We sell motion-teaching kits from a catalogue to schools, labs and small workshops. Customers ask for a mecanum wheel motor chassis, ready to run, that shows sideways travel and that a class can take apart.

1. Volume is 500 a year. Works cost is at most 180 euros each, with tooling spread over three years.
2. It drives forward, back and sideways without turning, at 0.15 m/s or more, on smooth, dry indoor floors.
3. It carries 3 kg, fixed to the frame without drilling.
4. It runs from our bench switching unit: 12 V, two reversing channels, a 5 A fuse and a stop switch. The unit's lead ends in a keyed four-pole socket of 5.08 mm pitch. Running power is at most 9 W.
5. If the chassis reaches the end of its lead, the connection must part before a motor lead is damaged.
6. A wheel held still by hand must not burn out a motor.
7. It stays where it is when the current is off.
8. The frame comes apart and goes back together by hand, without tools, and so does at least one pair of drive units. No piece is longer than 500 mm. After each rebuild the wheels stand square to the frame within 1 degree.
9. Customers can later lengthen the wheelbase by 150 mm on the same frame. A hand drill is acceptable for that.
10. Assembled, it fits a shelf bay 420 mm wide, 600 mm long and 300 mm high, with the lead coiled on top. It weighs at most 4.5 kg.
11. Nothing but the wheels and the lead comes within 25 mm of the floor.
12. A worn roller can be replaced with hand tools.

**Design reasoning**

**1. Loads: an unsprung frame can stand on two wheels**

The chassis weighs about 3.8 kg, and 6.8 kg with its payload. An unsprung four-wheeled frame can be caught on one diagonal, so I size each wheel for half the weight: 6.8 × 9.81 / 2 = 33 N. With the payload 35 mm beyond the middle, the far wheel of the pair takes about a tenth more, which the frame's margins below cover. A stalled wheel pushes with 0.95 N m / 0.062 m = 15 N, and its 45 degree rollers turn that into an equal side thrust.

**2. Sideways travel from two channels**

Diagonally opposite wheels have rollers of the same hand, and their two motors hang in parallel on one channel. Both channels the same way gives forward travel; one against the other gives sideways travel.

Like hands on each side would spare the leads from crossing the chassis. But in sideways travel they leave the drag to the wheels at one end, 0.21 N m at each, which slow down and turn the chassis. With like hands on the diagonals, every wheel needs only √2 × 0.9 N of roller drag × 0.062 m = 0.08 N m. So the near motors' leads cross to the other side. With four channels it could steer, but the bench unit has two. With two channels, neither layout can correct its heading.

**3. A drive that holds still**

A spur gearmotor can be pushed backwards when the current is off, so I take a worm unit: a bought 12 V JGY-370, 160:1, giving 30 rpm at 0.26 N m and 0.18 A.

- Forward push is 4 × 0.26 / 0.062 = 17 N.
- Sideways travel is the hard case, because the rollers drag on their pins. I estimate 0.08 N m at every wheel with the full payload.
- The wheel hangs outside the gearbox. Where the 6 mm shaft's flat begins, the moment is 33 N × 39 mm + 15 N × 62 mm = 2.2 N m. On a section modulus of 18.7 mm³ that is about 120 MPa. The gearbox's own bushes carry this load.

The shaft lies 8 mm off the middle of the gearbox. One type of unit, turned end for end, serves both sides, so the left wheels stand 16 mm farther toward the far end than the right ones. A second type of gearmotor would cost more than the stagger does.

**4. Wheel size follows from the floor gap**

At 30 rpm, 0.15 m/s needs a wheel of only 96 mm. The floor gap asks for more, because a clamp foot passes under the gearbox. Half a gearbox (16), the jaw and anvil (17) and the rail's riveted end (1) leave 62 − 34 = 28 mm under a 124 mm wheel.

Eleven rollers sit on a 52.5 mm radius. Each tread is a barrel, 19 mm across in the middle and 15 at its ends. The wheel's radius dips by about 0.2 mm where one roller takes over from the next. Nine of the same rollers would dip by about 0.5 mm.

**5. Eleven slanted pins in a wheel that moulds simply**

At 2,000 wheels and 22,000 rollers a year, moulds pay. A one-piece wheel with lugs at both ends of each roller would need slides all round. Two ABS shells, parted at the wheel's middle, each leave a plain two-half mould. Their zigzag walls put a lug square to each pin and leave a valley through which the pin enters. The slanted pin holes are drilled in a jig.

Each roller is a PP core with a TPE tread moulded on. An acetal bush in each end runs on a 2 mm stainless pin. The pin's knurl grips the outer shell, and a 1.5 mm hole in the inner shell lets a punch drive it out.

**6. One screw takes the wheel off**

A steel hub sits on the motor shaft, held by an M3 screw on the flat. A 12 mm hexagon drives the wheel, and a 6.95 mm stem centres it. The M4 wheel screw seats on the stem's steel end, so it does not squeeze the ABS.

**7. A frame that opens by hand**

T-slot bolts would need a key, so bought 50 × 150 F-clamps hold the joints. Friction alone would not keep the bars square. Two 3 mm dowels therefore locate each clamped joint, in 3.2 mm holes:

- crossbar to spine: 0.2 / 32.5 = 0.35 degrees of play
- near drive to crossbar: 0.2 / 25.9 = 0.44 degrees

One aluminium section, 38 × 14 mm, makes the two 250 mm crossbars and the 450 mm spine. Its slot takes the payload's bolts, which slide in from the spine's near end before the middle clamp goes on. The wheels bend the crossbars hardest at their dowel holes: 6.3 N m on 720 mm³ is about 9 MPa. The far clamp's pad strains the spine's lips more, to about 55 MPa. On one diagonal, 33 N × 164 mm = 5.4 N m also twists the open section of the spine by about 1 degree, so on a smooth floor all four wheels stay down. The spine runs 206 mm past the far crossbar, which is the room for a longer wheelbase. Until that is used, a 28 × 4 mm PP strip under the lips fills the slot there, held by one countersunk screw, so that no payload is bolted where it would tip the chassis.

The near drives are clamped. The far drives are screwed to their crossbar, because two more clamps at 0.3 kg each would bring the mass to 4.4 kg and add cost.

**8. One bracket for four corners**

A 2.5 mm steel angle carries each gearbox. Its four flange holes suit dowels or countersunk screws on either side, so one part serves everywhere. At a near drive the clamp squeezes gearbox, flange and crossbar together. The flange bears on the bar up to its bend, 4.5 mm inside the bar's end. About that edge the clamp's 750 N × 10.5 mm resists 7.9 N m; the wheel applies 33 N × 43.5 mm + 15 N × 80 mm = 2.6 N m.

**9. Leads that fail safely**

Each motor has a resettable fuse of 0.25 A hold and 0.5 A trip in its red lead. Four stalled motors draw 3.5 A, below the bench unit's 5 A fuse. The plug has no latch. I expect it to part at about 15 N, and a motor terminal at about 30 N.

**Making**

- Bars: extruded 6063-T6, sawn and drilled in jigs; dowel seats reamed, the far crossbar and the spine tapped.
- Slot strip: sawn from 4 mm PP sheet, drilled and countersunk.
- Brackets: laser-cut S235, bent once, zinc plated.
- Hubs: turned from 12 mm hexagon bar, zinc plated.
- Shells, cores and bushes: injection moulded; treads moulded over the cores.
- Pins: cut from wire, with a rolled knurl.
- Bought: gearmotors, clamps, dowels, screws, terminals, fuses, splices, solder sleeves, wire and plug.

**Assembly and service**

1. Press and grease the bushes. Screw each pair of shells together, then pin in the rollers.
2. Press the dowels into both crossbars. Slide the strip into the spine's slot and screw it down.
3. Screw the far brackets to their crossbar. Push each gearbox up against its flange and screw it tight.
4. With the far crossbar in a vise, clamp on the spine, then the near crossbar, then the near drives.
5. Fit the hubs, wheels and leads, with like wheels on each diagonal. Check each channel's direction with the wheels raised.
6. To change a roller, take off the wheel and punch out the pin from the inner side.

**Check against the brief**

1. Cost: not costed. Parts, labour and the moulds' share over 1,500 sets must be priced against 180 euros before release. Bought drives and clamps, one bar section, one bracket and two channels serve it.
2. Travel: π × 0.124 × 0.5 = 0.19 m/s forward against 0.15, met for speed. Sideways it is the same less any slip; the drag is shared by all four wheels at 0.08 N m each, and dry, dirty bushes could ask 0.10 N m of the rated 0.26. Heading and sideways travel are to be tested: nothing corrects a difference between motors. One of 1% within each pair turns the chassis by 0.01 × 1000 / (328 + 206) = 0.019 rad, about 1 degree, per metre, so a long sideways run will drift. No chassis ships until a sideways run has shown how well the heading keeps. The motors of each pair must be matched for speed, and the buyer asked what turn per metre is allowed; that stays open.
3. Payload: 3 kg between the crossbars, met for the strength of bars (55 MPa, or 110 at a hard 2 N m, against 170) and brackets (2.6 N m on 34 mm³ is about 80 MPa, against 235). The shafts' fatigue strength at the flat isn't shown: it must be worked out once the maker names the steel. The gearboxes' bushes and the sideways drive are to be tested. The overhang is no place for it: about 1.9 kg at its end tips the chassis. A strip that only a key removes fills the slot there.
4. Supply: 4 × 0.18 A × 12 V = 8.6 W at the motors' rated torque, against 9 W, and driving asks less. The keyed plug has four poles at 5.08 mm, met.
5. Parting plug: to be tested.
6. Held wheel: to be tested; I expect the fuse to open within ten seconds.
7. Holding still: to be tested on the bought worm.
8. Rebuild: the frame and near drives come apart by hand once the motor terminals are pulled off, and the longest piece is 450 mm, met. Putting them back without a vise is to be tested, and so is squareness: play alone allows 0.8 degrees at a near wheel, and hole errors add to it. These must be summed first, and the 3.2 mm holes made closer if the total passes 1 degree.
9. Longer wheelbase: the bar allows 206 mm more, met for length. The customer takes out the slot strip with a 2 mm key and drills two 3.2 mm holes. The reach of the leads is to be tested.
10. Size and mass: 378 mm wide (420 allowed), about 520 long (600), 266.5 high and an estimated 3.8 kg (4.5). The lead coiled on top, two 7.6 mm pairs deep, makes the height about 282 (300), met.
11. Floor gap: 28 mm against 25, met.
12. Rollers: replaceable with a key and a punch, met. The knurl's grip on a second fitting is to be tested.

Two weak spots remain. The near clamps press through the gearboxes, at an estimated 16 MPa when turned to 1 N m and about twice that at a hard 2 N m; whether the cases bear this without binding the gears must be settled with their maker. The leads lie in loose loops over the payload's place and have no clips. Clips that hold them clear of the slot must be added to the model.

design.py (build123d, millimetres) builds the pieces and their assembly, and ends with product, the parts list, where each made piece names the folder of its shop programs. Part 1 of 2:

FILE: design.py
"""Mecanum drive set: four worm gearmotors and wheels under a clamped frame of T-slot bars."""

from functools import cache
from math import cos, radians, sin, tan

from build123d import *


ON_BASE = (Align.CENTER, Align.CENTER, Align.MIN)
ON_EDGE = (Align.CENTER, Align.MIN)
LEAD_IN = 0.3
DRAFT = 1
PAYLOAD, PAYLOAD_Y = 3, 35  # kg, on the clear stretch of the spine between the crossbars

# Wheel
WHEEL_R = 62
WHEEL_W = 50
TRACK = 328
ROLLERS = 11
ROLLER_STEP = 360 / ROLLERS
ROLLER_ANGLE = 45
ROLLER_CIRCLE_R = 52.5
TREAD_L, TREAD_END_D = 41, 15
CORE_L, CORE_FLANGE_D, BUSH_FLANGE_T = 44, 13, 1
CORE_D, CORE_BORE, CORE_SEAT_L, CORE_DRAFT = 9, 5, 4.5, 0.5
CORE_RIBS, CORE_RIB_PITCH, CORE_RIB_W, CORE_RIB_DRAFT = 4, 8, 1.6, 3  # they key the tread
BUSH_L, BUSH_PRESS, BUSH_BORE, THRUST_D, THRUST_H = 4, 0.1, 2.2, 4, 0.5
ROLLER_PLAY = 0.3
ROLLER_PIN_D, ROLLER_PIN_L, ROLLER_PIN_DEPTH, ROLLER_KNURL_D, ROLLER_KNURL_L = 2, 55, 3, 2.15, 4
LUG_HOLE, LUG_MOUTH, KNOCK_OUT_D = 2.05, 2.8, 1.5
SHELL_WALL, LUG_T = 2.5, 4.5
LUG_IN = CORE_L / 2 + BUSH_FLANGE_T + THRUST_H + ROLLER_PLAY
FACE_Z = WHEEL_W / 2
RIM_R, RIM_DRAFT = 56, 6
LOBE_R, LOBE_CIRCLE_R, LOBE_ANGLE = 6, 53, 19
VALLEY_ANGLE, VALLEY_SLOPE = 25, 35
DISH_R, DISH_DEPTH = 32, 4
WHEEL_BOSS_D, WHEEL_BOSS_Z = 20, 28
DRUM_R, DRUM_WALL, RIB_T, RIB_Z = 38, 1.5, 1.2, 6
INNER_TUBE_D, OUTER_TUBE_D, HUB_CUP_D, WHEEL_BORE, WHEEL_BORE_CORED, STEM_CLEAR = 12, 17, 11, 7, 6.4, 7.4
SHELL_SCREW_R, SHELL_SCREW_ANGLES = 23, (0, 4 * ROLLER_STEP, -4 * ROLLER_STEP)  # uneven: the shells close one way only
RIB_ANGLES = (2 * ROLLER_STEP, 180, -2 * ROLLER_STEP)
POST_D, POST_Z, POST_PILOT, POST_NEST, POST_PLAY = 6.5, 8, 2.3, 2, 0.3
SCREW_CUP_D, SCREW_CUP_BORE, SHELL_SCREW_L = 10, 6.4, 13

# Hub: 6 mm D-shaft bore, 12 mm hexagon wheel drive, and a stem that pilots the wheel and takes its screw
HUB_NOSE_D, HUB_NOSE_L, HUB_SCREW_Z, HUB_SCREW_L = 11.9, 10, 5, 8
HUB_AF, HUB_PLAY, HUB_HEX_L, HUB_TAP_L, WHEEL_SCREW_L = 12, 0.1, 7, 12, 10
STEM_D, STEM_CHAMFER = WHEEL_BORE - 0.05, 0.5
SOCKET_Z = WHEEL_BOSS_Z - HUB_HEX_L
HUB_L = HUB_NOSE_L + WHEEL_BOSS_Z + SHELL_WALL

# Gearmotor, a bought JGY-370: origin on the output axis at the back of the case, z toward the wheel, y down
CASE_L, CASE_W, CASE_H, LID_T, CASE_R, CASE_EDGE_R, SEAM_W = 46, 32, 19.5, 2, 2.5, 0.8, 0.3
SHAFT_OFFSET = 8
CASE_X = -SHAFT_OFFSET
MOTOR_X, MOTOR_Y, MOTOR_Z = CASE_X - CASE_L / 2, -1, 9
LID_Z = CASE_H + LID_T
MOUNT_Z = LID_Z + 2
MOUNT_BOSS_D, MOUNT_PITCH, MOUNT_X, MOUNT_TAP_L = 7, (33, 18), -7.5, 5
MOUNT_HOLES = [(MOUNT_X + i * MOUNT_PITCH[0] / 2, j * MOUNT_PITCH[1] / 2) for i in (-1, 1) for j in (-1, 1)]
LID_SCREWS = [(CASE_X + i * (CASE_L / 2 - CASE_R), j * (CASE_W / 2 - CASE_R)) for i in (-1, 1) for j in (-1, 1)]
OUTPUT_BOSS_D, OUTPUT_BOSS_Z, BACK_BOSS_D, BACK_BOSS_H = 12, 24.5, 10, 1
PIN_BOSS_D, PIN_BOSS_Z, PIN_BOSSES = 6, 22.5, [(-12, -5), (-17, 4)]
SHAFT_D, SHAFT_FLAT, SHAFT_FLAT_L, SHAFT_END_Z, SHAFT_PLAY = 6, 5.5, 12, 38, 0.05
SHAFT_START_Z, COLLAR_D, COLLAR_Z, COLLAR_L, END_PLAY = 2, 10, 6, 12, 0.15
# The 160 : 1 unit gives 30 rpm, 0.26 N m at 0.18 A and 1.08 N m at 1 A; its fuse's 1.6 ohm leave 0.95 N m at stall
RATED_TORQUE, STALL_TORQUE, WHEEL_SPEED = 0.26, 0.95, 180

# Its motor, size 370, with 2.8 mm tags
CAN_D, CAN_L, CAN_WALL, CAP_DEPTH, MOTOR_BOSS_D, MOTOR_BOSS_L = 24.4, 31, 0.8, 0.5, 6.4, 1.8
DIMPLE_R, DIMPLE_DEPTH, DIMPLE_Z, NOTCH_W, NOTCH_L = 16, 0.8, -13, 3, 1.5
TAG_X, TAG_L, TAG_W, TAG_T = 9.5, 5, 2.8, 0.5
TERMINAL_L, PIGTAIL_D, WIRE_D = 14, 2, 3.6
TERMINAL_GAP, TERMINAL_GRIP, TWIST_PITCH = 0.5, 0.05, 72
SPLICE_L, SPLICE_W, SPLICE_H = 28, 13, 9
SLEEVE_L, SLEEVE_D = 14, 8
BUTT_L, BUTT_D, BUTT_RING_D, BUTT_RING_W, BUTT_RING_PITCH = 26, 4.4, 5.4, 3, 16
PLUG_L, PLUG_W, PLUG_H, PLUG_PITCH, PLUG_KEY, PLUG_NOSE_L = 25, 23, 8, 5.08, 2, 12

# Bracket and frame
BRACKET_T, BRACKET_BEND_R, BRACKET_TOP_W, BRACKET_DROP = 2.5, 2, 30, 17
BRACKET_RISE = CASE_W / 2 + BRACKET_T  # the gearbox's side lies flat on the flange
BRACKET_OUT = MOUNT_Z + BRACKET_T
BRACKET_HOLES_IN, LIP_Y = (11, 23), 11.5  # holes lie on the middle lines of the bars' lips
BRACKET_TOP_HOLES = [(CASE_X + side * LIP_Y, BRACKET_OUT - z) for side in (-1, 1) for z in BRACKET_HOLES_IN]
M3_FINE, M3_CLEAR, M3_COARSE, M3_SINK_D, M3_SINK_H = 3.2, 3.4, 3.6, 6.72, 1.86
BRACKET_SCREW_L, FLANGE_SCREW_L = 6, 8
DOWEL_D, DOWEL_L, DOWEL_PROUD, DOWEL_SEAT = 3, 6, 2, 2.98  # two dowels square each clamped stack
BAR_W, BAR_H, BAR_FLOOR, BAR_EDGE_R = 38, 14, 4, 0.5
SLOT_W, SLOT_H, SLOT_MOUTH = 30, 5.5, 15
LIP_T = BAR_H - BAR_FLOOR - SLOT_H
CROSSBAR_L, WHEELBASE = 250, 206
SPINE_L = 450
SPINE_Y = (SPINE_L - WHEELBASE - BAR_W) / 2
STRIP_L, STRIP_W, STRIP_T, STRIP_SCREW_IN = SPINE_L - WHEELBASE - BAR_W, 28, 4, 15  # as long as the spine's overhang
FAR_BAR_HOLES = [(side * (CROSSBAR_L / 2 - x), -LIP_Y) for side in (1, -1) for x in BRACKET_HOLES_IN]  # under the near lip
DRIVE_DOWELS = [(side * (CROSSBAR_L / 2 - x), y) for side in (-1, 1) for x, y in zip(BRACKET_HOLES_IN, (-LIP_Y, LIP_Y))]
CROSSING_DOWELS = [(-LIP_Y, -LIP_Y), (LIP_Y, LIP_Y)]
BAR_Z = WHEEL_R + BRACKET_RISE
SPINE_Z = BAR_Z + BAR_H
CASE_BACK_X = CROSSBAR_L / 2 - BRACKET_OUT
WHEEL_Z = TRACK / 2 - CASE_BACK_X
HUB_Z = WHEEL_Z - WHEEL_BOSS_Z - HUB_NOSE_L
HUB_BORE_L = SHAFT_END_Z - HUB_Z  # the hub is pushed home on the shaft's end

# F-clamp 50 x 150, bought: origin on the screw's axis, x toward the rail
RAIL_W, RAIL_T, RAIL_L, RAIL_EDGE_R, RAIL_X = 14, 4, 203, 1.5, 59
SERRATION_PITCH, SERRATION_DEPTH, SERRATION_START, SERRATIONS = 1.5, 0.3, 22, 112
NIB_D, NIB_OUT, NIB_T, NIB_Z, NIB_REACH = 5, 0.8, 2.4, 195, 2
RIVET_RIM, RIVET_T = 0.8, 1
JAW_H, JAW_ARM_W, JAW_HEAD_W, JAW_HEAD_L, JAW_DRAFT, JAW_EDGE_R = 14, 9, 11.5, 25, 2, 1.2
JAW_RECESS_L, JAW_RECESS_H, JAW_RECESS_DEPTH, JAW_RECESS_X = 34, 6, 1.2, 28
JAW_BOSS_D, JAW_WAIST, JAW_PLAY = 18, 0.6, 0.2
ANVIL_D, ANVIL_RISE = 24, 3
SCREW_D, SCREW_PITCH, SCREW_THREAD_DEPTH, SCREW_ROOT_W, SCREW_FLANK = 10, 2, 1.25, 0.6, 15  # Tr10x2
NUT_BORE, NUT_ROOT_W, NUT_MOUTH = SCREW_D - SCREW_PITCH, 0.7, 11
BALL_D, BALL_Z, NECK_D, THREAD_START, THREAD_END = 7.4, 6.5, 5.5, 14, 60
SHANK_D, SHANK_L, RELIEF_D, RELIEF_L = 9, 26, 7.2, 4
THREAD_CHAMFER, PAD_TILT = 1.5, 5
PAD_D, PAD_LAND, PAD_CONE_H, PAD_COLLAR_D, PAD_H, PAD_BORE, PAD_MOUTH = 20, 1, 5, 10, 11, 7.5, 6.4
GRIP_L, GRIP_D, GRIP_WAIST_D, GRIP_WAIST_Z, GRIP_FOOT_D, GRIP_EDGE_R = 77, 21, 19.2, 21, 20.6, 2
GRIP_GATE_D, GRIP_GATE_DEPTH = 3, 0.4
DRIVE_CLAMP_X, PAD_IN_SLOT, RELEASE = 110, 2, 0.5

# Drives: side, crossbar, and the wheel's angle as it stands
DRIVES = {"near left": (-1, -1, 43), "near right": (1, -1, 43), "far right": (1, 1, 38), "far left": (-1, 1, 54)}
# Clamps: x, y, bearing of the rail, heights of anvil and pad, sliding jaw above the pad
CLAMPS = {
    "left": (-DRIVE_CLAMP_X, -WHEELBASE / 2, 78, WHEEL_R - CASE_W / 2, SPINE_Z, 22),
    "right": (DRIVE_CLAMP_X, -WHEELBASE / 2, 204, WHEEL_R - CASE_W / 2, SPINE_Z, 22),
    "middle": (0, -WHEELBASE / 2, 208, BAR_Z, SPINE_Z + BAR_FLOOR, 16),
    "far": (0, WHEELBASE / 2 + 5, 298, BAR_Z, SPINE_Z + BAR_H, 22),
}


def polar(r, angle):
    return r * cos(radians(angle)), r * sin(radians(angle))


def half_section(*points):
    """A profile of (radius, z) points, to revolve about z."""
    with BuildSketch(Plane.XZ) as section:
        with BuildLine():
            Polyline(*points, close=True)
        make_face()
    return section.sketch


def drafted(d, z0, z1, grows=1, draft=DRAFT):
    """A round boss or core, d across at z0, that grows or shrinks by the draft on its way to z1."""
    far = d / 2 + grows * abs(z1 - z0) * tan(radians(draft))
    with BuildPart() as boss:
        revolve(half_section((0, z0), (d / 2, z0), (far, z1), (0, z1)), Axis.Z)
    return boss.part


def rims(part, d, *heights):
    """The circular edges of that diameter at those heights."""
    return [e for e in part.edges().filter_by(GeomType.CIRCLE) if abs(2 * e.radius - d) < 1e-3 and any((e.arc_center - Vector(0, 0, z)).length < 1e-3 for z in heights)]


def dowel(d, length):
    with BuildPart() as pin:
        Cylinder(d / 2, length, align=ON_BASE)
        chamfer(pin.edges().filter_by(GeomType.CIRCLE), d / 10)
    return pin.part


def helical_groove(crest_d, depth, lead, root_w, flank):
    """One right-handed turn of a thread's groove, starting on +x at z = 0; a nut's depth is negative."""
    root, crest = crest_d / 2 - depth, crest_d / 2 + 0.1 * depth
    mouth = root_w / 2 + abs(crest - root) * tan(radians(flank))
    section = half_section((root, -root_w / 2), (crest, -mouth), (crest, mouth), (root, root_w / 2))
    with BuildLine() as path:
        Helix(lead, lead, crest_d / 2)
    with BuildPart() as groove:
        sweep(section, path.line, is_frenet=True)
    return groove.part


# ---------------------------------------------------------------- frame


def bar_section():
    with BuildSketch(Plane.YZ) as section:
        Rectangle(BAR_W, BAR_H, align=ON_EDGE)
        with Locations((0, BAR_FLOOR)):
            Rectangle(SLOT_W, SLOT_H, align=ON_EDGE, mode=Mode.SUBTRACT)
            Rectangle(SLOT_MOUTH, BAR_H, align=ON_EDGE, mode=Mode.SUBTRACT)
        fillet(section.vertices(), BAR_EDGE_R)
    return section.sketch


def make_near_crossbar():
    """It lies slot down: the spine's dowels stand in its floor, the drives' in its lips."""
    with BuildPart() as bar:
        extrude(bar_section(), CROSSBAR_L / 2, both=True)
        with Locations(*[(x, -y) for x, y in CROSSING_DOWELS]):
            Cylinder(DOWEL_SEAT / 2, BAR_FLOOR, align=ON_BASE, mode=Mode.SUBTRACT)
        with Locations(*[(x, -y, BAR_H) for x, y in DRIVE_DOWELS]):
            Hole(DOWEL_SEAT / 2, LIP_T)
    return bar.part


def make_far_crossbar():
    with BuildPart() as bar:
        extrude(bar_section(), CROSSBAR_L / 2, both=True)
        with Locations(*FAR_BAR_HOLES):
            Cylinder(3 / 2, BAR_FLOOR, align=ON_BASE, mode=Mode.SUBTRACT)  # M3
        with Locations(*[(x, y, BAR_H) for x, y in CROSSING_DOWELS]):
            Hole(DOWEL_SEAT / 2, LIP_T)
    return bar.part


SPINE_HOLES = [(bar * WHEELBASE / 2 + y - SPINE_Y, -x) for bar in (-1, 1) for x, y in CROSSING_DOWELS]


def make_spine():
    with BuildPart() as bar:
        extrude(bar_section(), SPINE_L / 2, both=True)
        with Locations(*SPINE_HOLES):
            Cylinder(M3_FINE / 2, BAR_FLOOR, align=ON_BASE, mode=Mode.SUBTRACT)
        with Locations((SPINE_L / 2 - STRIP_SCREW_IN, 0)):
            Cylinder(3 / 2, BAR_FLOOR, align=ON_BASE, mode=Mode.SUBTRACT)  # M3, for the slot strip
    return bar.part


def make_slot_strip():
    """It lies under the lips of the spine's overhang, so that no load can be bolted there."""
    with BuildPart() as strip:
        Box(STRIP_L, STRIP_W, STRIP_T, align=ON_BASE)
        with Locations((STRIP_L / 2 - STRIP_SCREW_IN, 0, STRIP_T)):
            CounterSinkHole(M3_CLEAR / 2, M3_SINK_D / 2, STRIP_T, 90)
    return strip.part


def make_motor_bracket():
    with BuildPart() as bracket:
        with BuildSketch(Plane.YZ.offset(CASE_X)) as section:
            with Locations((-BRACKET_RISE, BRACKET_OUT)):
                Rectangle(BRACKET_RISE + BRACKET_DROP, BRACKET_T, align=(Align.MIN, Align.MAX))
                Rectangle(BRACKET_T, BRACKET_TOP_W, align=(Align.MIN, Align.MAX))
            fillet(section.vertices().sort_by_distance((BRACKET_T - BRACKET_RISE, MOUNT_Z, 0))[0], BRACKET_BEND_R)
            fillet(section.vertices().sort_by_distance((-BRACKET_RISE, BRACKET_OUT, 0))[0], BRACKET_BEND_R + BRACKET_T)
        extrude(amount=CASE_L / 2, both=True)
        with BuildSketch(Plane.XY.offset(MOUNT_Z)):
            Circle(OUTPUT_BOSS_D / 2 + LEAD_IN)
            with Locations(*MOUNT_HOLES):
                Circle(M3_COARSE / 2)  # the gearbox is pushed up against the flange, then screwed tight
        extrude(amount=BRACKET_T, mode=Mode.SUBTRACT)
        with Locations(*[Plane((x, -CASE_W / 2, z), z_dir=(0, 1, 0)) for x, z in BRACKET_TOP_HOLES]):
            CounterSinkHole(M3_FINE / 2, M3_SINK_D / 2, BRACKET_T, 90)  # for two screws or two dowels, on either side of the base
    return bracket.part


# ---------------------------------------------------------------- gearmotor

MOTOR_PLANE = Plane((MOTOR_X, MOTOR_Y, MOTOR_Z), x_dir=(0, 0, 1), z_dir=(1, 0, 0))


def motor_can():
    """z = 0 is the face on the gearbox; x points to the wheel."""
    with BuildPart() as can:
        with Locations((0, 0, -CAN_L)):
            Cylinder(CAN_D / 2, CAN_L, align=ON_BASE)
        fillet(rims(can, CAN_D, 0), 1)
        with Locations((0, 0, -CAN_L)):
            Cylinder(CAN_D / 2 - CAN_WALL, CAP_DEPTH, align=ON_BASE, mode=Mode.SUBTRACT)  # the end cap lies inside the crimped rim
            with PolarLocations(CAN_D / 2, 4, 45):
                Box(2 * CAN_WALL + 0.4, NOTCH_W, NOTCH_L, align=ON_BASE, mode=Mode.SUBTRACT)
        with Locations((0, 0, -NOTCH_L)), PolarLocations(CAN_D / 2, 2, 90):  # stakes that stop the magnets
            Box(2 * CAN_WALL, NOTCH_W, 2 * NOTCH_L, mode=Mode.SUBTRACT)
        with Locations((CAN_D / 2 + DIMPLE_R - DIMPLE_DEPTH, 0, DIMPLE_Z)):  # the dimple that parts them
            Cylinder(DIMPLE_R, CAN_D, rotation=(90, 0, 0), mode=Mode.SUBTRACT)
        with Locations((0, 0, -CAN_L - MOTOR_BOSS_L)):
            Cylinder(MOTOR_BOSS_D / 2, MOTOR_BOSS_L + CAP_DEPTH, align=ON_BASE)
        fillet(rims(can, MOTOR_BOSS_D, -CAN_L - MOTOR_BOSS_L), 1.2)
        with Locations((0, 0, CAP_DEPTH - CAN_L)), GridLocations(2 * TAG_X, 0, 2, 1):  # tags
            Box(TAG_T, TAG_W, TAG_L + CAP_DEPTH, align=(Align.CENTER, Align.CENTER, Align.MAX))
        with BuildSketch(Plane.XY.offset(-CAN_L)):  # vents in the end cap
            with GridLocations(0, 13, 1, 2):
                Circle(0.8)
            with PolarLocations(5.2, 2, 40):
                SlotOverall(4.5, 1.2, rotation=90)
        extrude(amount=4 * CAP_DEPTH, mode=Mode.SUBTRACT)
    return can.part


def make_gearmotor_case():
    """Gearbox, lid and motor, as they are sold."""
    with BuildPart() as case:
        with BuildSketch(Plane((CASE_X, 0, 0))):
            RectangleRounded(CASE_L, CASE_W, CASE_R)
        extrude(amount=LID_Z)
        fillet(case.edges().group_by(Axis.Z)[0], CASE_EDGE_R)
        fillet(case.edges().group_by(Axis.Z)[-1], CASE_EDGE_R / 2)
        with BuildSketch(Plane((CASE_X, 0, CASE_H))):  # the lid's seam
            Rectangle(CASE_L + 1, CASE_W + 1)
            RectangleRounded(CASE_L - 2 * SEAM_W, CASE_W - 2 * SEAM_W, CASE_R - SEAM_W, mode=Mode.SUBTRACT)
        extrude(amount=SEAM_W / 2, both=True, mode=Mode.SUBTRACT)
        for places, d, top in ((MOUNT_HOLES, MOUNT_BOSS_D, MOUNT_Z), ([(0, 0)], OUTPUT_BOSS_D, OUTPUT_BOSS_Z), (PIN_BOSSES, PIN_BOSS_D, PIN_BOSS_Z)):
            with Locations(*places):
                add(drafted(d, LID_Z, top, grows=-1, draft=4))
        add(drafted(BACK_BOSS_D, 0, -BACK_BOSS_H, grows=-1, draft=20))
        with Locations(*[(x, y, LID_Z) for x, y in LID_SCREWS]):
            add(screw(2, LID_T, 4, 1.6, 0))
        with Locations(MOTOR_PLANE):
            add(motor_can())
        with Locations(*[(x, y, MOUNT_Z) for x, y in MOUNT_HOLES]):
            Hole(3 / 2, MOUNT_TAP_L)  # M3
        with Locations((0, 0, OUTPUT_BOSS_Z)):
            Hole(SHAFT_D / 2, OUTPUT_BOSS_Z - SHAFT_START_Z + 2 * END_PLAY)
        with Locations((0, 0, COLLAR_Z - END_PLAY)):
            Cylinder(COLLAR_D / 2 + 1, COLLAR_L + 2 * END_PLAY, align=ON_BASE, mode=Mode.SUBTRACT)
    return case.part


def make_output_shaft():
    with BuildPart() as shaft:
        with Locations((0, 0, SHAFT_START_Z)):
            Cylinder((SHAFT_D - SHAFT_PLAY) / 2, SHAFT_END_Z - SHAFT_START_Z, align=ON_BASE)
        with Locations((0, 0, COLLAR_Z)):
            Cylinder(COLLAR_D / 2, COLLAR_L, align=ON_BASE)
        chamfer(rims(shaft, SHAFT_D - SHAFT_PLAY, SHAFT_END_Z), LEAD_IN)
        with Locations((SHAFT_FLAT - SHAFT_D / 2, 0, SHAFT_END_Z)):
            Box(SHAFT_D, SHAFT_D, SHAFT_FLAT_L, align=(Align.MIN, Align.CENTER, Align.MAX), mode=Mode.SUBTRACT)
    return shaft.part


# ---------------------------------------------------------------- wheel: z along the axle, 0 in the middle


def make_hub():
    shoulder = HUB_NOSE_L + HUB_HEX_L
    with BuildPart() as hub:
        with BuildSketch(Plane.XY.offset(HUB_NOSE_L)):
            RegularPolygon(HUB_AF / 2, 6, major_radius=False)
        extrude(amount=HUB_HEX_L)
        revolve(half_section((HUB_AF / 2 - 0.2, shoulder), (HUB_AF / 2 + 1.8, shoulder), (HUB_AF / 2 + 1.8, shoulder - 2)), Axis.Z, mode=Mode.SUBTRACT)
        Cylinder(HUB_NOSE_D / 2, HUB_NOSE_L, align=ON_BASE)
        Cylinder(STEM_D / 2, HUB_L, align=ON_BASE)
        Cylinder(SHAFT_D / 2, HUB_BORE_L, align=ON_BASE, mode=Mode.SUBTRACT)
        chamfer(rims(hub, HUB_NOSE_D, 0) + rims(hub, SHAFT_D, 0), LEAD_IN)
        chamfer(rims(hub, STEM_D, HUB_L), STEM_CHAMFER)
        with Locations((0, 0, HUB_L)):
            Hole(4 / 2, HUB_TAP_L)  # M4
        with BuildSketch(Plane.YZ):
            with Locations((0, HUB_SCREW_Z)):
                Circle(3 / 2)  # M3
        extrude(amount=HUB_NOSE_D, mode=Mode.SUBTRACT)
    return hub.part


@cache
def make_roller_core():
    """A ribbed spool; its bore has a seat for a bush at each end, and narrows toward the middle."""
    root, rim = CORE_D / 2, CORE_FLANGE_D / 2
    lean = (rim - root) * tan(radians(CORE_RIB_DRAFT))
    flanks = [(k - (CORE_RIBS - 1) / 2) * CORE_RIB_PITCH + side * CORE_RIB_W / 2 for k in range(CORE_RIBS) for side in (-1, 1)]
    walls = [-TREAD_L / 2, *flanks, TREAD_L / 2]
    grooves = [point for z0, z1 in zip(walls[::2], walls[1::2]) for point in ((rim, z0), (root, z0 + lean), (root, z1 - lean), (rim, z1))]
    with BuildPart() as core:
        revolve(half_section((0, -CORE_L / 2), (rim, -CORE_L / 2), *grooves, (rim, CORE_L / 2), (0, CORE_L / 2)), Axis.Z)
        fillet([e for e in core.edges().filter_by(GeomType.CIRCLE) if abs(e.arc_center.Z) < TREAD_L / 2 - lean / 2], LEAD_IN)
        for end in (-1, 1):
            seat = end * (CORE_L / 2 - CORE_SEAT_L)
            add(drafted(CORE_BORE, seat, end * CORE_L / 2, draft=0), mode=Mode.SUBTRACT)
            add(drafted(CORE_BORE, seat, 0, grows=-1, draft=CORE_DRAFT), mode=Mode.SUBTRACT)
        chamfer(rims(core, CORE_BORE, -CORE_L / 2, CORE_L / 2) + rims(core, CORE_FLANGE_D, -CORE_L / 2, CORE_L / 2), LEAD_IN)
    return core.part


def make_roller_bush():
    """z = 0 lies on the core's end; the lug keeps the bush in. Only the small boss touches the lug, so the roller's thrust drags little."""
    top = BUSH_FLANGE_T + THRUST_H
    with BuildPart() as bush:
        Cylinder(CORE_FLANGE_D / 2, BUSH_FLANGE_T, align=ON_BASE)
        Cylinder(THRUST_D / 2, top, align=ON_BASE)
        with Locations((0, 0, -BUSH_L)):
            Cylinder((CORE_BORE + BUSH_PRESS) / 2, BUSH_L, align=ON_BASE)
        Hole(BUSH_BORE / 2)
        chamfer(rims(bush, BUSH_BORE, -BUSH_L), 2 * LEAD_IN)
        chamfer(rims(bush, BUSH_BORE, top) + rims(bush, CORE_BORE + BUSH_PRESS, -BUSH_L) + rims(bush, CORE_FLANGE_D, BUSH_FLANGE_T), LEAD_IN)
    return bush.part


def make_roller_tread():
    """The crown keeps the wheel round as one roller takes over from the next."""
    end, half = TREAD_END_D / 2, TREAD_L / 2
    with BuildPart() as tread:
        with BuildSketch(Plane.XZ) as section:
            with BuildLine():
                ThreePointArc((end, -half), (WHEEL_R - ROLLER_CIRCLE_R, 0), (end, half))
                Polyline((end, half), (CORE_D / 2, half), (CORE_D / 2, -half), (end, -half))
            make_face()
            fillet(section.vertices().group_by(Axis.X)[-1], 0.8)
        revolve(axis=Axis.Z)
        add(make_roller_core(), mode=Mode.SUBTRACT)
    return tread.part


ROLLER_PIN_PROFILE = [(0, 0), (ROLLER_PIN_D / 2 - LEAD_IN, 0), (ROLLER_PIN_D / 2, LEAD_IN), (ROLLER_PIN_D / 2, ROLLER_PIN_L - ROLLER_KNURL_L - LEAD_IN),
                      (ROLLER_KNURL_D / 2, ROLLER_PIN_L - ROLLER_KNURL_L), (ROLLER_KNURL_D / 2, ROLLER_PIN_L), (0, ROLLER_PIN_L)]


def make_roller_pin():
    """The shank slips through lugs and bushes. The upper end is drawn over the crests of its straight knurl, which plough their grooves in the outer shell's lug."""
    with BuildPart() as pin:
        revolve(half_section(*ROLLER_PIN_PROFILE), Axis.Z)
    return pin.part


def roller_plane(k, hand=1):
    """Origin in the middle of roller k, z along its pin."""
    lean, rise = polar(1, 90 - ROLLER_ANGLE)
    return Plane(Rot(0, 0, k * ROLLER_STEP) * Plane((ROLLER_CIRCLE_R, 0, 0), x_dir=(1, 0, 0), z_dir=(0, hand * lean, rise)).location)


def valley(lug_wall, ramp_wall):
    """The wedge between a lug and the ramp to the next one, deepened by the two walls."""
    lug = roller_plane(0).offset(LUG_IN + LUG_T)
    way, across = Vector(*polar(1, VALLEY_ANGLE)), Vector(*polar(1, VALLEY_ANGLE + 90))
    floor = [lug.intersect(Axis(way * r, (0, 0, 1))) for r in (DISH_R, RIM_R)]
    climb = across * cos(radians(VALLEY_SLOPE)) + Vector(0, 0, sin(radians(VALLEY_SLOPE)))
    ramp = Plane(floor[0], z_dir=(floor[1] - floor[0]).cross(climb))
    with BuildPart() as wedge:
        with BuildSketch():
            with Locations(polar(WHEEL_R + 8, VALLEY_ANGLE)):
                Rectangle(2 * (WHEEL_R - 12), WHEEL_R, rotation=VALLEY_ANGLE)
        extrude(amount=FACE_Z + 1)
        split(bisect_by=lug.offset(-lug_wall))
        split(bisect_by=ramp.offset(-ramp_wall))
    return wedge.part


def dished(r, wall):
    """A disc with the wheel's dished face, that much below the outside."""
    top = FACE_Z - wall
    return half_section((0, 0), (r, 0), (r, top), (DISH_R, top), (WHEEL_BOSS_D / 2, top - DISH_DEPTH), (0, top - DISH_DEPTH))


@cache
def shell_room(r=WHEEL_R + 4):
    """All that lies behind the shell's wall."""
    with BuildPart() as room:
        revolve(dished(r, SHELL_WALL), Axis.Z)
        with PolarLocations(0, ROLLERS):
            add(valley(LUG_T, SHELL_WALL), mode=Mode.SUBTRACT)
    return room.part


@cache
def shell_skin():
    """The outside of a shell as one solid: lobed rim, dished face, eleven valleys."""
    with BuildPart() as skin:
        add(drafted(2 * RIM_R, FACE_Z, 0, draft=RIM_DRAFT))
        with PolarLocations(LOBE_CIRCLE_R, ROLLERS, LOBE_ANGLE):
            add(drafted(2 * LOBE_R, FACE_Z, 0, draft=RIM_DRAFT))
        revolve(dished(WHEEL_R + 4, 0), Axis.Z, mode=Mode.INTERSECT)
        with PolarLocations(0, ROLLERS):
            add(valley(0, 0), mode=Mode.SUBTRACT)
    return skin.part


@cache
def shell_body(tube_d):
    """What both shells share: the zigzag wall, the drum, the tube in the middle and three ribs."""
    top, lean = FACE_Z - SHELL_WALL / 2, tan(radians(DRAFT))
    with BuildPart() as body:
        add(shell_skin())
        add(shell_room(), mode=Mode.SUBTRACT)
        inner = DRUM_R - DRUM_WALL
        revolve(half_section((inner, 0), (DRUM_R, 0), (DRUM_R + top * lean, top - 1), (inner - top * lean, top - 1)), Axis.Z)
        add(drafted(tube_d, 0, top - DISH_DEPTH))
        for angle in RIB_ANGLES:
            with BuildSketch(Plane.XY.offset(RIB_Z)):
                with Locations(Rot(0, 0, angle) * Pos(tube_d / 2 - 1, 0)):
                    Rectangle(inner + DRUM_WALL / 2 - tube_d / 2 + 1, RIB_T, align=(Align.MIN, Align.CENTER))
            extrude(amount=top - RIB_Z, taper=-0.6)
        add(shell_skin(), mode=Mode.INTERSECT)
    return body.part


SHELL_SCREWS = [polar(SHELL_SCREW_R, a) for a in SHELL_SCREW_ANGLES]
POST_TOP = FACE_Z - SHELL_WALL - 1
SPRUE_Z = SOCKET_Z - STEM_CHAMFER - 0.2  # top of the web that closes the inner shell's bore as moulded


def hub_socket():
    """The hexagon, with a lead-in at its mouth and another for the stem in its floor."""
    with BuildPart() as socket:
        with BuildSketch(Plane.XY.offset(SOCKET_Z)):
            RegularPolygon((HUB_AF + HUB_PLAY) / 2, 6, major_radius=False)
        extrude(amount=HUB_HEX_L, taper=-0.55)
        add(drafted(HUB_AF, WHEEL_BOSS_Z - 1.2, WHEEL_BOSS_Z, draft=45))
        add(drafted(WHEEL_BORE + 2 * STEM_CHAMFER, SOCKET_Z, SPRUE_Z, grows=-1, draft=45))
    return socket.part


def screw_cups():
    with BuildPart() as cups:
        add(drafted(HUB_CUP_D, SHELL_WALL, FACE_Z))
        with Locations(*SHELL_SCREWS):
            add(drafted(SCREW_CUP_BORE, SHELL_WALL - POST_Z, FACE_Z))
    return cups.part


@cache
def inner_moulding():
    with BuildPart() as shell:
        add(shell_body(INNER_TUBE_D))
        add(drafted(WHEEL_BOSS_D - 0.5, WHEEL_BOSS_Z, FACE_Z - DISH_DEPTH - 1, draft=1.5))
        with Locations(*SHELL_SCREWS):
            add(drafted(POST_D, POST_Z, POST_TOP + 0.5))
            add(drafted(POST_PILOT + 0.1, POST_Z, POST_TOP - 1.5, grows=-1, draft=0.5), mode=Mode.SUBTRACT)
        add(hub_socket(), mode=Mode.SUBTRACT)
        add(drafted(WHEEL_BORE_CORED, 0, SOCKET_Z - SHELL_WALL, grows=-1, draft=CORE_DRAFT), mode=Mode.SUBTRACT)
    return shell.part


@cache
def outer_moulding():
    with BuildPart() as shell:
        add(shell_body(OUTER_TUBE_D))
        with Locations(*SHELL_SCREWS):
            add(drafted(SCREW_CUP_D, -POST_Z - POST_NEST, POST_TOP + 1))
            add(drafted(POST_D + POST_PLAY, -POST_Z, -POST_Z - POST_NEST, draft=2), mode=Mode.SUBTRACT)
            Hole(M3_CLEAR / 2)
        add(screw_cups(), mode=Mode.SUBTRACT)
    return shell.part


def lug_face(k, outside, hand=1):
    """Where pin k passes a face of its lug; z points out of the plastic."""
    face = roller_plane(k, hand).offset(LUG_IN + LUG_T * outside)
    return face if outside else Plane(face.origin, face.x_dir, -face.z_dir)


def lug_hole(depth):
    mouth = (LUG_MOUTH - LUG_HOLE) / 2
    with BuildPart() as hole:
        revolve(half_section((0, mouth), (LUG_MOUTH / 2 + mouth, mouth), (LUG_HOLE / 2, -mouth), (LUG_HOLE / 2, -depth), (0, -depth)), Axis.Z)
    return hole.part


@cache
def make_right_inner_shell():
    """Each pin stops in a pocket, and is knocked out again through the small hole behind it."""
    with BuildPart() as shell:
        add(inner_moulding())
        Hole(WHEEL_BORE / 2)
        with Locations(*[lug_face(k, False) for k in range(ROLLERS)]):
            add(lug_hole(ROLLER_PIN_DEPTH), mode=Mode.SUBTRACT)
            Cylinder(KNOCK_OUT_D / 2, LUG_T + 1, align=(Align.CENTER, Align.CENTER, Align.MAX), mode=Mode.SUBTRACT)
    return shell.part


@cache
def make_right_outer_shell():
    with BuildPart() as shell:
        add(outer_moulding())
        Hole(STEM_CLEAR / 2)
        with Locations(*[lug_face(k, True) for k in range(ROLLERS)]):
            add(lug_hole(LUG_T + 1), mode=Mode.SUBTRACT)
    return shell.part


def make_left_inner_shell():
    with BuildPart() as shell:
        add(make_right_inner_shell())
        mirror(about=Plane.XZ, mode=Mode.REPLACE)
    return shell.part


def make_left_outer_shell():
    with BuildPart() as shell:
        add(make_right_outer_shell())
        mirror(about=Plane.XZ, mode=Mode.REPLACE)
    return shell.part


# ---------------------------------------------------------------- clamp


def make_clamp_rail():
    """Both edges are serrated. The foot is riveted over under the fixed jaw; the edge is pinched out near the top, to stop the sliding jaw."""
    out = 0.2
    notch = [(RAIL_W / 2 + out, -SERRATION_DEPTH - out), (RAIL_W / 2 - SERRATION_DEPTH, 0), (RAIL_W / 2 + out, SERRATION_DEPTH + out)]
    edge = [(x, SERRATION_START + k * SERRATION_PITCH + z) for k in range(SERRATIONS) for x, z in notch]
    outline = [(RAIL_W, -1), *edge, (RAIL_W, RAIL_L + 1)]
    serrated = Face(Wire.make_polygon([(x, 0, z) for x, z in outline] + [(-x, 0, z) for x, z in outline[::-1]]))
    with BuildPart() as rail:
        with BuildSketch():
            RectangleRounded(RAIL_W, RAIL_T, RAIL_EDGE_R)
        extrude(amount=RAIL_L)
        extrude(serrated.translate((0, -RAIL_T, 0)), 2 * RAIL_T, (0, 1, 0), mode=Mode.INTERSECT)
        with BuildSketch():
            RectangleRounded(RAIL_W + 2 * RIVET_RIM, RAIL_T + 2 * RIVET_RIM, RAIL_EDGE_R + RIVET_RIM)
        extrude(amount=-RIVET_T)
        fillet(rail.edges().group_by(Axis.Z)[0], RIVET_T / 2)
        with Locations(Plane.XZ * Pos(NIB_D / 2 - NIB_OUT - RAIL_W / 2, NIB_Z)):
            Cylinder(NIB_D / 2, 2 * RAIL_T, mode=Mode.SUBTRACT)
            Cylinder(NIB_D / 2, NIB_T)
    return rail.part


def jaw_casting(boss):
    """An I-section arm from the boss to the head round the rail, drafted from its middle plane."""
    with BuildPart() as jaw:
        with BuildSketch() as plan:
            Rectangle(RAIL_X, JAW_ARM_W, align=(Align.MIN, Align.CENTER))
            with Locations((RAIL_X, 0)):
                SlotOverall(JAW_HEAD_L, JAW_HEAD_W)
            fillet([v for v in plan.vertices() if RAIL_X / 2 < v.X < RAIL_X and abs(v.Y) < JAW_HEAD_W / 2 - 0.1], 4)
        extrude(amount=JAW_H)
        with BuildSketch(Plane.XZ):
            Rectangle(4 * RAIL_X, JAW_H, align=ON_EDGE)
        extrude(amount=JAW_BOSS_D, both=True, taper=JAW_DRAFT, mode=Mode.INTERSECT)
        fillet([e for e in jaw.edges() if abs(e.center().Y) > 0.1 and e.center().X > 1 and e.bounding_box().size.Z < 1], JAW_EDGE_R)
        for side in (-1, 1):
            with BuildSketch(Plane.XZ.offset(side * JAW_ARM_W / 2)):
                with Locations((JAW_RECESS_X, JAW_H / 2)):
                    SlotOverall(JAW_RECESS_L, JAW_RECESS_H)
            extrude(amount=-side * JAW_RECESS_DEPTH, taper=30, mode=Mode.SUBTRACT)
        revolve(boss, Axis.Z)
    return jaw.part


def screw_boss():
    r, crown = JAW_BOSS_D / 2, JAW_BOSS_D / 2 * tan(radians(JAW_DRAFT))
    with BuildSketch(Plane.XZ) as boss:
        with BuildLine():
            Polyline((r, 3.5), (r, 0), (0, -crown), (0, JAW_H + crown), (r, JAW_H), (r, JAW_H - 3.5))
            ThreePointArc((r, JAW_H - 3.5), (r - JAW_WAIST, JAW_H / 2), (r, 3.5))
        make_face()
        fillet([v for v in boss.vertices() if v.X > 1 and abs(v.Y - JAW_H / 2) > 5], JAW_EDGE_R)
    return boss.sketch


def anvil_boss():
    top = JAW_H + ANVIL_RISE
    return half_section((0, -0.3), (JAW_HEAD_W / 2, 0), (ANVIL_D / 2, JAW_H - 2), (ANVIL_D / 2, top), (0, top))


def rail_slot(play):
    with BuildSketch(Plane.XY.offset(-1)) as slot:
        with Locations((RAIL_X, 0)):
            RectangleRounded(RAIL_W + play, RAIL_T + play, RAIL_EDGE_R + play / 2)
    return slot.sketch


def make_fixed_jaw():
    with BuildPart() as jaw:
        add(jaw_casting(anvil_boss()))
        extrude(rail_slot(0), JAW_H + 2, mode=Mode.SUBTRACT)
    return jaw.part


def make_sliding_jaw():
    turn = helical_groove(NUT_BORE, -SCREW_THREAD_DEPTH, SCREW_PITCH, NUT_ROOT_W, SCREW_FLANK)
    with BuildPart() as jaw:
        add(jaw_casting(screw_boss()))
        extrude(rail_slot(JAW_PLAY), JAW_H + 2, mode=Mode.SUBTRACT)
        Hole(NUT_BORE / 2)
        with Locations(*[(0, 0, z + SCREW_PITCH / 2) for z in range(-2 * SCREW_PITCH, JAW_H, SCREW_PITCH)]):
            add(turn, mode=Mode.SUBTRACT)
        for z, out in ((0, -1), (JAW_H, 1)):
            add(drafted(NUT_BORE - 1, z - out * (NUT_MOUTH - NUT_BORE + 1) / 2, z + out, draft=45), mode=Mode.SUBTRACT)
    return jaw.part


def make_clamp_screw():
    """z = 0 is the face of the pad."""
    turn = helical_groove(SCREW_D, SCREW_THREAD_DEPTH, SCREW_PITCH, SCREW_ROOT_W, SCREW_FLANK)
    with BuildPart() as screw:
        with Locations((0, 0, BALL_Z)):
            Sphere(BALL_D / 2)
            Cylinder(NECK_D / 2, THREAD_START - BALL_Z, align=ON_BASE)
        with Locations((0, 0, THREAD_START)):
            Cylinder(SCREW_D / 2, THREAD_END - THREAD_START, align=ON_BASE)
        chamfer(rims(screw, SCREW_D, THREAD_START), THREAD_CHAMFER)
        with Locations((0, 0, THREAD_END)):
            Cylinder(RELIEF_D / 2, RELIEF_L, align=ON_BASE)
        with Locations(*[(0, 0, z) for z in range(THREAD_START - SCREW_PITCH, THREAD_END + SCREW_PITCH, SCREW_PITCH)]):
            add(turn, mode=Mode.SUBTRACT)
        with Locations((0, 0, THREAD_END + RELIEF_L)):
            Cylinder(SHANK_D / 2, SHANK_L - RELIEF_L, align=ON_BASE)
    return screw.part


def make_clamp_pad():
    """The collar is closed over the screw's ball, which bears in a cone."""
    wall, knee, seat = (PAD_COLLAR_D - PAD_BORE) / 2, BALL_Z + 1.5, BALL_Z - BALL_D / 2 / sin(radians(59))
    with BuildPart() as pad:
        revolve(half_section((0, 0), (PAD_D / 2, 0), (PAD_D / 2, PAD_LAND), (PAD_COLLAR_D / 2, PAD_CONE_H), (PAD_COLLAR_D / 2, knee), (PAD_MOUTH / 2 + wall, PAD_H),
                             (PAD_MOUTH / 2, PAD_H), (PAD_BORE / 2, knee), (PAD_BORE / 2, seat + PAD_BORE / 2 / tan(radians(59))), (0, seat)), Axis.Z)
    return pad.part


def make_clamp_grip():
    with BuildPart() as grip:
        with BuildSketch(Plane.XZ) as section:
            with BuildLine():
                Spline((GRIP_FOOT_D / 2 - 0.4, 0), (GRIP_FOOT_D / 2, 8), (GRIP_WAIST_D / 2, GRIP_WAIST_Z), (GRIP_D / 2 - 0.4, 33), (GRIP_D / 2 - 0.1, 50), (GRIP_D / 2, GRIP_L - 0.5), tangents=((0.1, 1), (0.002, 1)))
                ThreePointArc((GRIP_D / 2, GRIP_L - 0.5), (GRIP_D / 4, GRIP_L - 0.125), (0, GRIP_L))
                Polyline((0, GRIP_L), (0, 0), (GRIP_FOOT_D / 2 - 0.4, 0))
            make_face()
            fillet([v for v in section.vertices() if v.X > 1 and v.Y > 1], GRIP_EDGE_R)
            fillet([v for v in section.vertices() if v.X > 1 and v.Y < 1], 1)
        revolve(axis=Axis.Z)
        Cylinder(SHANK_D / 2, SHANK_L, align=ON_BASE, mode=Mode.SUBTRACT)
        add(drafted(GRIP_GATE_D, GRIP_L, GRIP_L - GRIP_GATE_DEPTH, grows=-1, draft=60), mode=Mode.SUBTRACT)
    return grip.part


# ---------------------------------------------------------------- other bought parts


def screw(d, length, head_d, head_h, drive, point=0):
    """A screw with a hex socket of that size, or a cross recess."""
    with BuildPart() as part:
        Cylinder(head_d / 2, head_h, align=ON_BASE)
        fillet(rims(part, head_d, head_h), 0.3 if head_h >= d else 0.6 * head_h)
        with Locations((0, 0, -length)):
            Cylinder(d / 2, length, align=ON_BASE)
        chamfer(rims(part, d, -length), point or 0.12 * d)
        with BuildSketch(Plane.XY.offset(head_h)):
            if drive:
                RegularPolygon(drive / 2, 6, major_radius=False)
            else:
                Rectangle(head_d / 2, d / 5)
                Rectangle(d / 5, head_d / 2)
        extrude(amount=-0.6 * head_h, mode=Mode.SUBTRACT)
    return part.part


def make_flange_screw():
    """Countersunk; z = 0 is the top of the head."""
    with BuildPart() as part:
        revolve(half_section((0, 0), (M3_SINK_D / 2, 0), (3 / 2, -M3_SINK_H), (3 / 2, LEAD_IN - FLANGE_SCREW_L), (3 / 2 - LEAD_IN, -FLANGE_SCREW_L), (0, -FLANGE_SCREW_L)), Axis.Z)
        with BuildSketch():
            RegularPolygon(2 / 2, 6, major_radius=False)
        extrude(amount=-1.3, mode=Mode.SUBTRACT)
    return part.part


def make_wheel_screw():
    """A button head with its own flange."""
    with BuildPart() as part:
        add(screw(4, WHEEL_SCREW_L, 7.2, 2.2, 2.5))
        Cylinder(9.4 / 2, 0.8, align=ON_BASE)
    return part.part


def make_terminal():
    """2.8 mm push-on receptacle; z runs from the motor to the wire."""
    with BuildPart() as terminal:
        with BuildSketch():
            RectangleRounded(2, TAG_W + 1, 0.7)
        extrude(amount=TERMINAL_L / 2)
        with Locations((0, 0, TERMINAL_L / 2)):
            Cone(0.9, PIGTAIL_D / 2 + 0.5, 2, align=ON_BASE)
        with Locations((0, 0, TERMINAL_L / 2 + 2)):
            Cylinder(PIGTAIL_D / 2 + 0.5, TERMINAL_L / 2 - 2, align=ON_BASE)
        Box(TAG_T - TERMINAL_GRIP, TAG_W, TAG_L, align=ON_BASE, mode=Mode.SUBTRACT)
    return terminal.part


def make_splice():
    """A crimped joint, or a 7.4 x 3.1 resettable fuse, in its black boot; z runs from the pigtail to the wire."""
    with BuildPart() as boot:
        for share, w, h in ((0, 4, 4), (0.35, 9, 7), (0.62, SPLICE_W, SPLICE_H), (0.85, 8, 7), (1, 6, 6)):
            with BuildSketch(Plane.XY.offset(share * SPLICE_L)):
                Ellipse(w / 2, h / 2 - 0.1)
        loft(ruled=True)
    return boot.part


def make_branch_sleeve():
    """Two wires come in at z = 0, one leaves."""
    with BuildPart() as sleeve:
        revolve(half_section((0, 0), (SLEEVE_D / 2, 0), (SLEEVE_D / 2, SLEEVE_L / 2), (WIRE_D / 2 + 0.7, SLEEVE_L), (0, SLEEVE_L)), Axis.Z)
    return sleeve.part


def make_butt_sleeve():
    """An in-line solder sleeve, shrunk down between its two sealing rings."""
    with BuildPart() as sleeve:
        Cylinder(BUTT_D / 2, BUTT_L, align=ON_BASE)
        with Locations(*[(0, 0, (BUTT_L + side * BUTT_RING_PITCH) / 2) for side in (-1, 1)]):
            Cylinder(BUTT_RING_D / 2, BUTT_RING_W)
        chamfer([e for e in sleeve.edges().filter_by(GeomType.CIRCLE) if 2 * e.radius > BUTT_D + 0.1], LEAD_IN)
    return sleeve.part


def make_tether_connector():
    """Four-pole plug, keyed by two bevelled corners of its nose; the wires enter along +x."""
    with BuildPart() as plug:
        Box(PLUG_L - PLUG_NOSE_L, PLUG_W, PLUG_H, align=(Align.MIN, Align.CENTER, Align.MIN))
        with BuildSketch(Plane((PLUG_L, 0, PLUG_H / 2), x_dir=(0, 1, 0), z_dir=(1, 0, 0))) as nose:
            Rectangle(PLUG_W - 2, PLUG_H - 1.5)
            chamfer(nose.vertices().group_by(Axis.Y)[-1], PLUG_KEY)
        extrude(amount=-PLUG_NOSE_L)
        for x, into, d in ((0, 1, WIRE_D + 0.4), (PLUG_L, -1, 3)):
            with BuildSketch(Plane.YZ.offset(x)):
                with Locations((0, PLUG_H / 2)), GridLocations(PLUG_PITCH, 0, 4, 1):
                    Circle(d / 2)
            extrude(amount=into * 6, mode=Mode.SUBTRACT)
    return plug.part


# ---------------------------------------------------------------- wiring

# Splices by drive and wire: the pigtail's way from its tag, and where the splice points
SPLICES = {
    ("near left", "red"): ([(-115, -179, 65), (-106, -183, 68), (-97, -182, 69)], (1, 0.1, 0)),
    ("near left", "yellow"): ([(-100, -178, 60), (-100, -182, 52), (-93, -181, 46)], (1, 0, -0.1)),
    ("near right", "red"): ([(97, -27, 64), (91, -23, 66), (83, -25, 68)], (-1, -0.3, 0.25)),
    ("near right", "yellow"): ([(116, -22, 64), (108, -13, 66), (98, -10, 68)], (-1, -0.1, 0.25)),
    ("far right", "red"): ([(97, 179, 65), (90, 184, 70)], (-1, 0.1, 0.45)),
    ("far right", "yellow"): ([(116, 183, 66), (111, 196, 73)], (-0.45, 1, 0.8)),
    ("far left", "red"): ([(-117, 27, 63), (-114, 19, 63)], (0.4, -1, 0.05)),
    ("far left", "yellow"): ([(-98, 28, 63), (-96, 21, 63)], (0.2, -1, 0.05)),
}
# Butt sleeves, which lengthen the far right leads: the wire's way from its splice, where the sleeve begins, and where it points
BUTTS = {
    ("far right", "red"): ([(48, 189, 89), (38, 189, 101)], (44, 182, 115), (0.7, -0.5, 0.5)),
    ("far right", "yellow"): ([(92, 237, 102), (83, 250, 118)], (77, 235, 134), (-0.1, -1, 0.15)),
}
# Branch sleeves by the side of their far motor, and wire: where two motor leads go in, and where the tether's wire points
SLEEVES = {
    ("right", "yellow"): ((91, -122, 160), (-1, -0.45, 0.35)),
    ("right", "red"): ((87, -124, 150), (-1, -0.45, 0.5)),
    ("left", "yellow"): ((7, -183, 124), (0.8, -0.5, -0.55)),
    ("left", "red"): ((0, -186, 118), (0.8, -0.4, -0.55)),
}
# The tether's plug lies on the floor between the wheels' tracks
PLUG_PLACE = Pos(92, -345, 0) * Rot(0, 0, -105)
PLUG_POLES = [("left", "red"), ("left", "yellow"), ("right", "red"), ("right", "yellow")]
# Middle lines of the twisted pairs, and the angle at which each begins
PAIRS = {
    "far right": ([(26, 112, 162), (4, 96, 166), (-25, 92, 167), (-48, 83, 160), (-59, 64, 155), (-55, 38, 150), (-42, 16, 144), (-22, 3, 139), (0, -2, 133), (20, -8, 129),
                   (40, -18, 127), (60, -34, 127), (78, -56, 131), (90, -78, 138)], 90),
    "far left": ([(-92, -24, 72), (-84, -44, 88), (-76, -68, 112), (-62, -94, 140), (-42, -115, 156), (-28, -140, 156), (-13, -162, 146)], 0),
    "right tether": ([(52, -139, 171), (32, -130, 170), (25, -110, 160), (29, -88, 152), (27, -62, 148), (13, -37, 145), (-7, -28, 142), (-28, -30, 137), (-48, -40, 135),
                      (-66, -55, 136), (-80, -73, 135), (-80, -93, 130), (-62, -106, 130), (-38, -114, 140), (-16, -130, 146), (4, -140, 146), (17, -154, 138), (19, -169, 120),
                      (19, -183, 99), (26, -202, 86), (46, -213, 79), (77, -216, 76), (106, -217, 74), (131, -227, 72), (146, -245, 64), (143, -269, 48), (126, -289, 28), (109, -308, 12)], 0),
    "left tether": ([(28, -192, 104), (44, -193, 93), (62, -197, 76), (77, -208, 58), (89, -225, 42), (97, -248, 25), (99, -276, 13), (95, -305, 7)], 40),
}
# The single stretches of each wire: from the splice or sleeve to its pair, and on from there
LOOSE = {
    ("far right", "red"): ([(68, 154, 134), (60, 133, 143), (44, 120, 152)], [(98, -98, 143), (97, -114, 145)]),
    ("far right", "yellow"): ([(72, 185, 140), (67, 157, 145), (47, 129, 155)], [(94, -94, 151), (97, -112, 157)]),
    ("far left", "red"): ([], [(-9, -177, 131)]),
    ("far left", "yellow"): ([], [(-3, -174, 135)]),
    ("near right", "red"): ([(42, -40, 82), (38, -56, 100), (36, -80, 111), (34, -104, 119), (32, -122, 125), (21, -136, 130), (5, -148, 130),
                             (-8, -162, 127), (-10, -176, 124)], []),
    ("near right", "yellow"): ([(56, -16, 81), (54, -32, 97), (50, -58, 112), (46, -83, 121), (43, -106, 127), (37, -125, 131), (21, -137, 137),
                                (3, -147, 136), (-5, -161, 133), (-3, -174, 129)], []),
    ("near left", "red"): ([(-44, -180, 65), (-19, -172, 69), (5, -170, 76), (24, -163, 85), (42, -158, 94), (64, -154, 104), (86, -150, 115),
                            (103, -143, 125), (108, -132, 133), (102, -123, 141)], []),
    ("near left", "yellow"): ([(-45, -179, 45), (-20, -170, 53), (6, -164, 61), (28, -163, 70), (48, -164, 81), (70, -163, 94), (92, -160, 108),
                               (110, -151, 122), (118, -136, 136), (112, -123, 148)], []),
}


def smooth(points, step):
    """Points about a step apart, on a curve through the given ones."""
    line = Edge.make_spline([Vector(p) for p in points])
    count = max(round(line.length / step), 2)
    return [line.position_at(k / count) for k in range(count + 1)]


def headings(points):
    return [(points[min(k + 1, len(points) - 1)] - points[max(k - 1, 0)]).normalized() for k in range(len(points))]


def twisted(pair, colour):
    """One wire of a twisted pair."""
    line, angle = PAIRS[pair]
    middle, up, strand = smooth(line, TWIST_PITCH / 4), Vector(0, 0, 1), []
    for k, (at, ahead) in enumerate(zip(middle, headings(middle))):
        up = (up - ahead * up.dot(ahead)).normalized()
        a, b = polar(WIRE_D / 2 + 0.2, angle + 90 * k + 180 * (colour == "red"))
        strand.append(at + up * a + ahead.cross(up) * b)
    return strand

def pointing(origin, direction):
    return Plane(origin, x_dir=Vector(direction).cross(Vector(0, 0, 1)), z_dir=direction).location


def splice_place(drive, colour):
    pigtail, direction = SPLICES[drive, colour]
    return pointing(pigtail[-1], direction)


def cable(d, colour, start, points, end):
    """A wire that leaves one place and enters another along their z axes."""
    ends = [(place * Pos(0, 0, 1)).position - place.position for place in (start, end)]
    line = Edge.make_spline([start.position, *map(Vector, points), end.position], tangents=ends, scale=False)
    count = max(round(line.length / (3.5 * d)), 2)
    through = [["frame", [round(v, 1) for v in line.position_at(k / count)], [round(v, 2) for v in line.tangent_at(k / count)]] for k in range(count + 1)]
    return {"d": d, "finish": {"red": "#c8242b plastic", "yellow": "#e6c227 plastic"}[colour], "through": through}


def wiring():
    cables = []
    for (drive, colour), (pigtail, _) in SPLICES.items():
        row, side = drive.split()
        outer = (colour == "red") == (side == "left")
        tag = motor_place(drive) * Pos(TAG_X if outer else -TAG_X, 0, -CAN_L - TERMINAL_GAP - TERMINAL_L) * FLIP
        cables.append(cable(PIGTAIL_D, "red", tag, pigtail[:-1], splice_place(drive, colour)))
        before, after = LOOSE[drive, colour]
        channel = side if row == "far" else {"left": "right", "right": "left"}[side]  # the near leads cross, so each diagonal pair shares a channel
        sleeve = pointing(*SLEEVES[channel, colour]) * Pos(0, WIRE_D / 2 * (-1 if row == "far" else 1))
        start = splice_place(drive, colour) * Pos(0, 0, SPLICE_L)
        if (drive, colour) in BUTTS:
            lead, *butt = BUTTS[drive, colour]
            cables.append(cable(WIRE_D, colour, start, lead, pointing(*butt)))
            start = pointing(*butt) * Pos(0, 0, BUTT_L)
        cables.append(cable(WIRE_D, colour, start, [*before, *(twisted(drive, colour) if drive in PAIRS else []), *after], sleeve))
    for (side, colour), sleeve in SLEEVES.items():
        pole = PLUG_PLACE * Pos(3, (PLUG_POLES.index((side, colour)) - 1.5) * PLUG_PITCH, PLUG_H / 2) * Rot(0, 90, 0)
        cables.append(cable(WIRE_D, colour, pointing(*sleeve) * Pos(0, 0, SLEEVE_L), twisted(f"{side} tether", colour), pole))
    return cables


# ---------------------------------------------------------------- places


def gearbox_place(name):
    side, bar, _ = DRIVES[name]
    return Plane((side * CASE_BACK_X, bar * WHEELBASE / 2 - side * SHAFT_OFFSET, WHEEL_R), x_dir=(0, -side, 0), z_dir=(side, 0, 0)).location


def shaft_place(name):
    return gearbox_place(name) * Rot(0, 0, DRIVES[name][2])


def wheel_place(name):
    return shaft_place(name) * Pos(0, 0, WHEEL_Z)


def motor_place(name):
    return gearbox_place(name) * MOTOR_PLANE.location


def roller_place(name, k):
    return wheel_place(name) * roller_plane(k, -1 if name in LEFT else 1).location


def clamp_place(name, z):
    x, y, bearing = CLAMPS[name][:3]
    return Pos(x, y, z) * Rot(0, 0, bearing)


def foot_place(name):
    return clamp_place(name, CLAMPS[name][3] - ANVIL_RISE - JAW_H)


def pad_place(name):
    return clamp_place(name, CLAMPS[name][4])


FLIP = Rot(180, 0, 0)
DOWN, NEAR, BACK = (0, 0, -1), (0, -1, 0), (0, 1, 0)
# LEFT and RIGHT are the hands of wheel, alike on each diagonal
LEFT, RIGHT, FAR = (["near left", "far right"], ["near right", "far left"], ["far right", "far left"])

if __name__ == "__main__":
    bracket, case, shaft, hub = make_motor_bracket(), make_gearmotor_case(), make_output_shaft(), make_hub()
    core, tread, bush, roller_pin = make_roller_core(), make_roller_tread(), make_roller_bush(), make_roller_pin()
    right_inner, right_outer, left_inner, left_outer = make_right_inner_shell(), make_right_outer_shell(), make_left_inner_shell(), make_left_outer_shell()
    rail, fixed_jaw, sliding_jaw, clamp_screw, pad, grip = make_clamp_rail(), make_fixed_jaw(), make_sliding_jaw(), make_clamp_screw(), make_clamp_pad(), make_clamp_grip()
    bracket_screw, flange_screw, frame_dowel = screw(3, BRACKET_SCREW_L, 5.7, 1.65, 2), make_flange_screw(), dowel(DOWEL_D, DOWEL_L)
    hub_screw, wheel_screw, shell_screw = screw(3, HUB_SCREW_L, 5.6, 2.4, 0), make_wheel_screw(), screw(2.9, SHELL_SCREW_L, 5.5, 2.4, 0, 1.1)
    terminal, splice, fuse, butt_sleeve, sleeve = make_terminal(), make_splice(), make_splice(), make_butt_sleeve(), make_branch_sleeve()
    rollers = [roller_place(n, k) for n in DRIVES for k in range(ROLLERS)]

    assembly = Compound(children=[
        Pos(0, WHEELBASE / 2, BAR_Z) * make_far_crossbar(),  # Far crossbar-1
        Pos(0, -WHEELBASE / 2, SPINE_Z) * FLIP * make_near_crossbar(),  # Near crossbar-1
        Pos(0, SPINE_Y, SPINE_Z) * Rot(0, 0, 90) * make_spine(),  # Spine-1
        Pos(0, SPINE_Y + (SPINE_L - STRIP_L) / 2, SPINE_Z + BAR_FLOOR) * Rot(0, 0, 90) * make_slot_strip(),  # Slot strip-1
        *[Pos(x, y + bar * WHEELBASE / 2, SPINE_Z + DOWEL_PROUD - DOWEL_L) * frame_dowel for bar in (1, -1) for x, y in CROSSING_DOWELS],  # Frame dowel
        *[Pos(x, y - WHEELBASE / 2, BAR_Z - DOWEL_PROUD) * frame_dowel for x, y in DRIVE_DOWELS],  # Frame dowel
        *[gearbox_place(n) * bracket for n in DRIVES],  # Motor bracket
        *[gearbox_place(n) * Pos(x, y, BRACKET_OUT) * bracket_screw for n in DRIVES for x, y in MOUNT_HOLES],  # Bracket screw
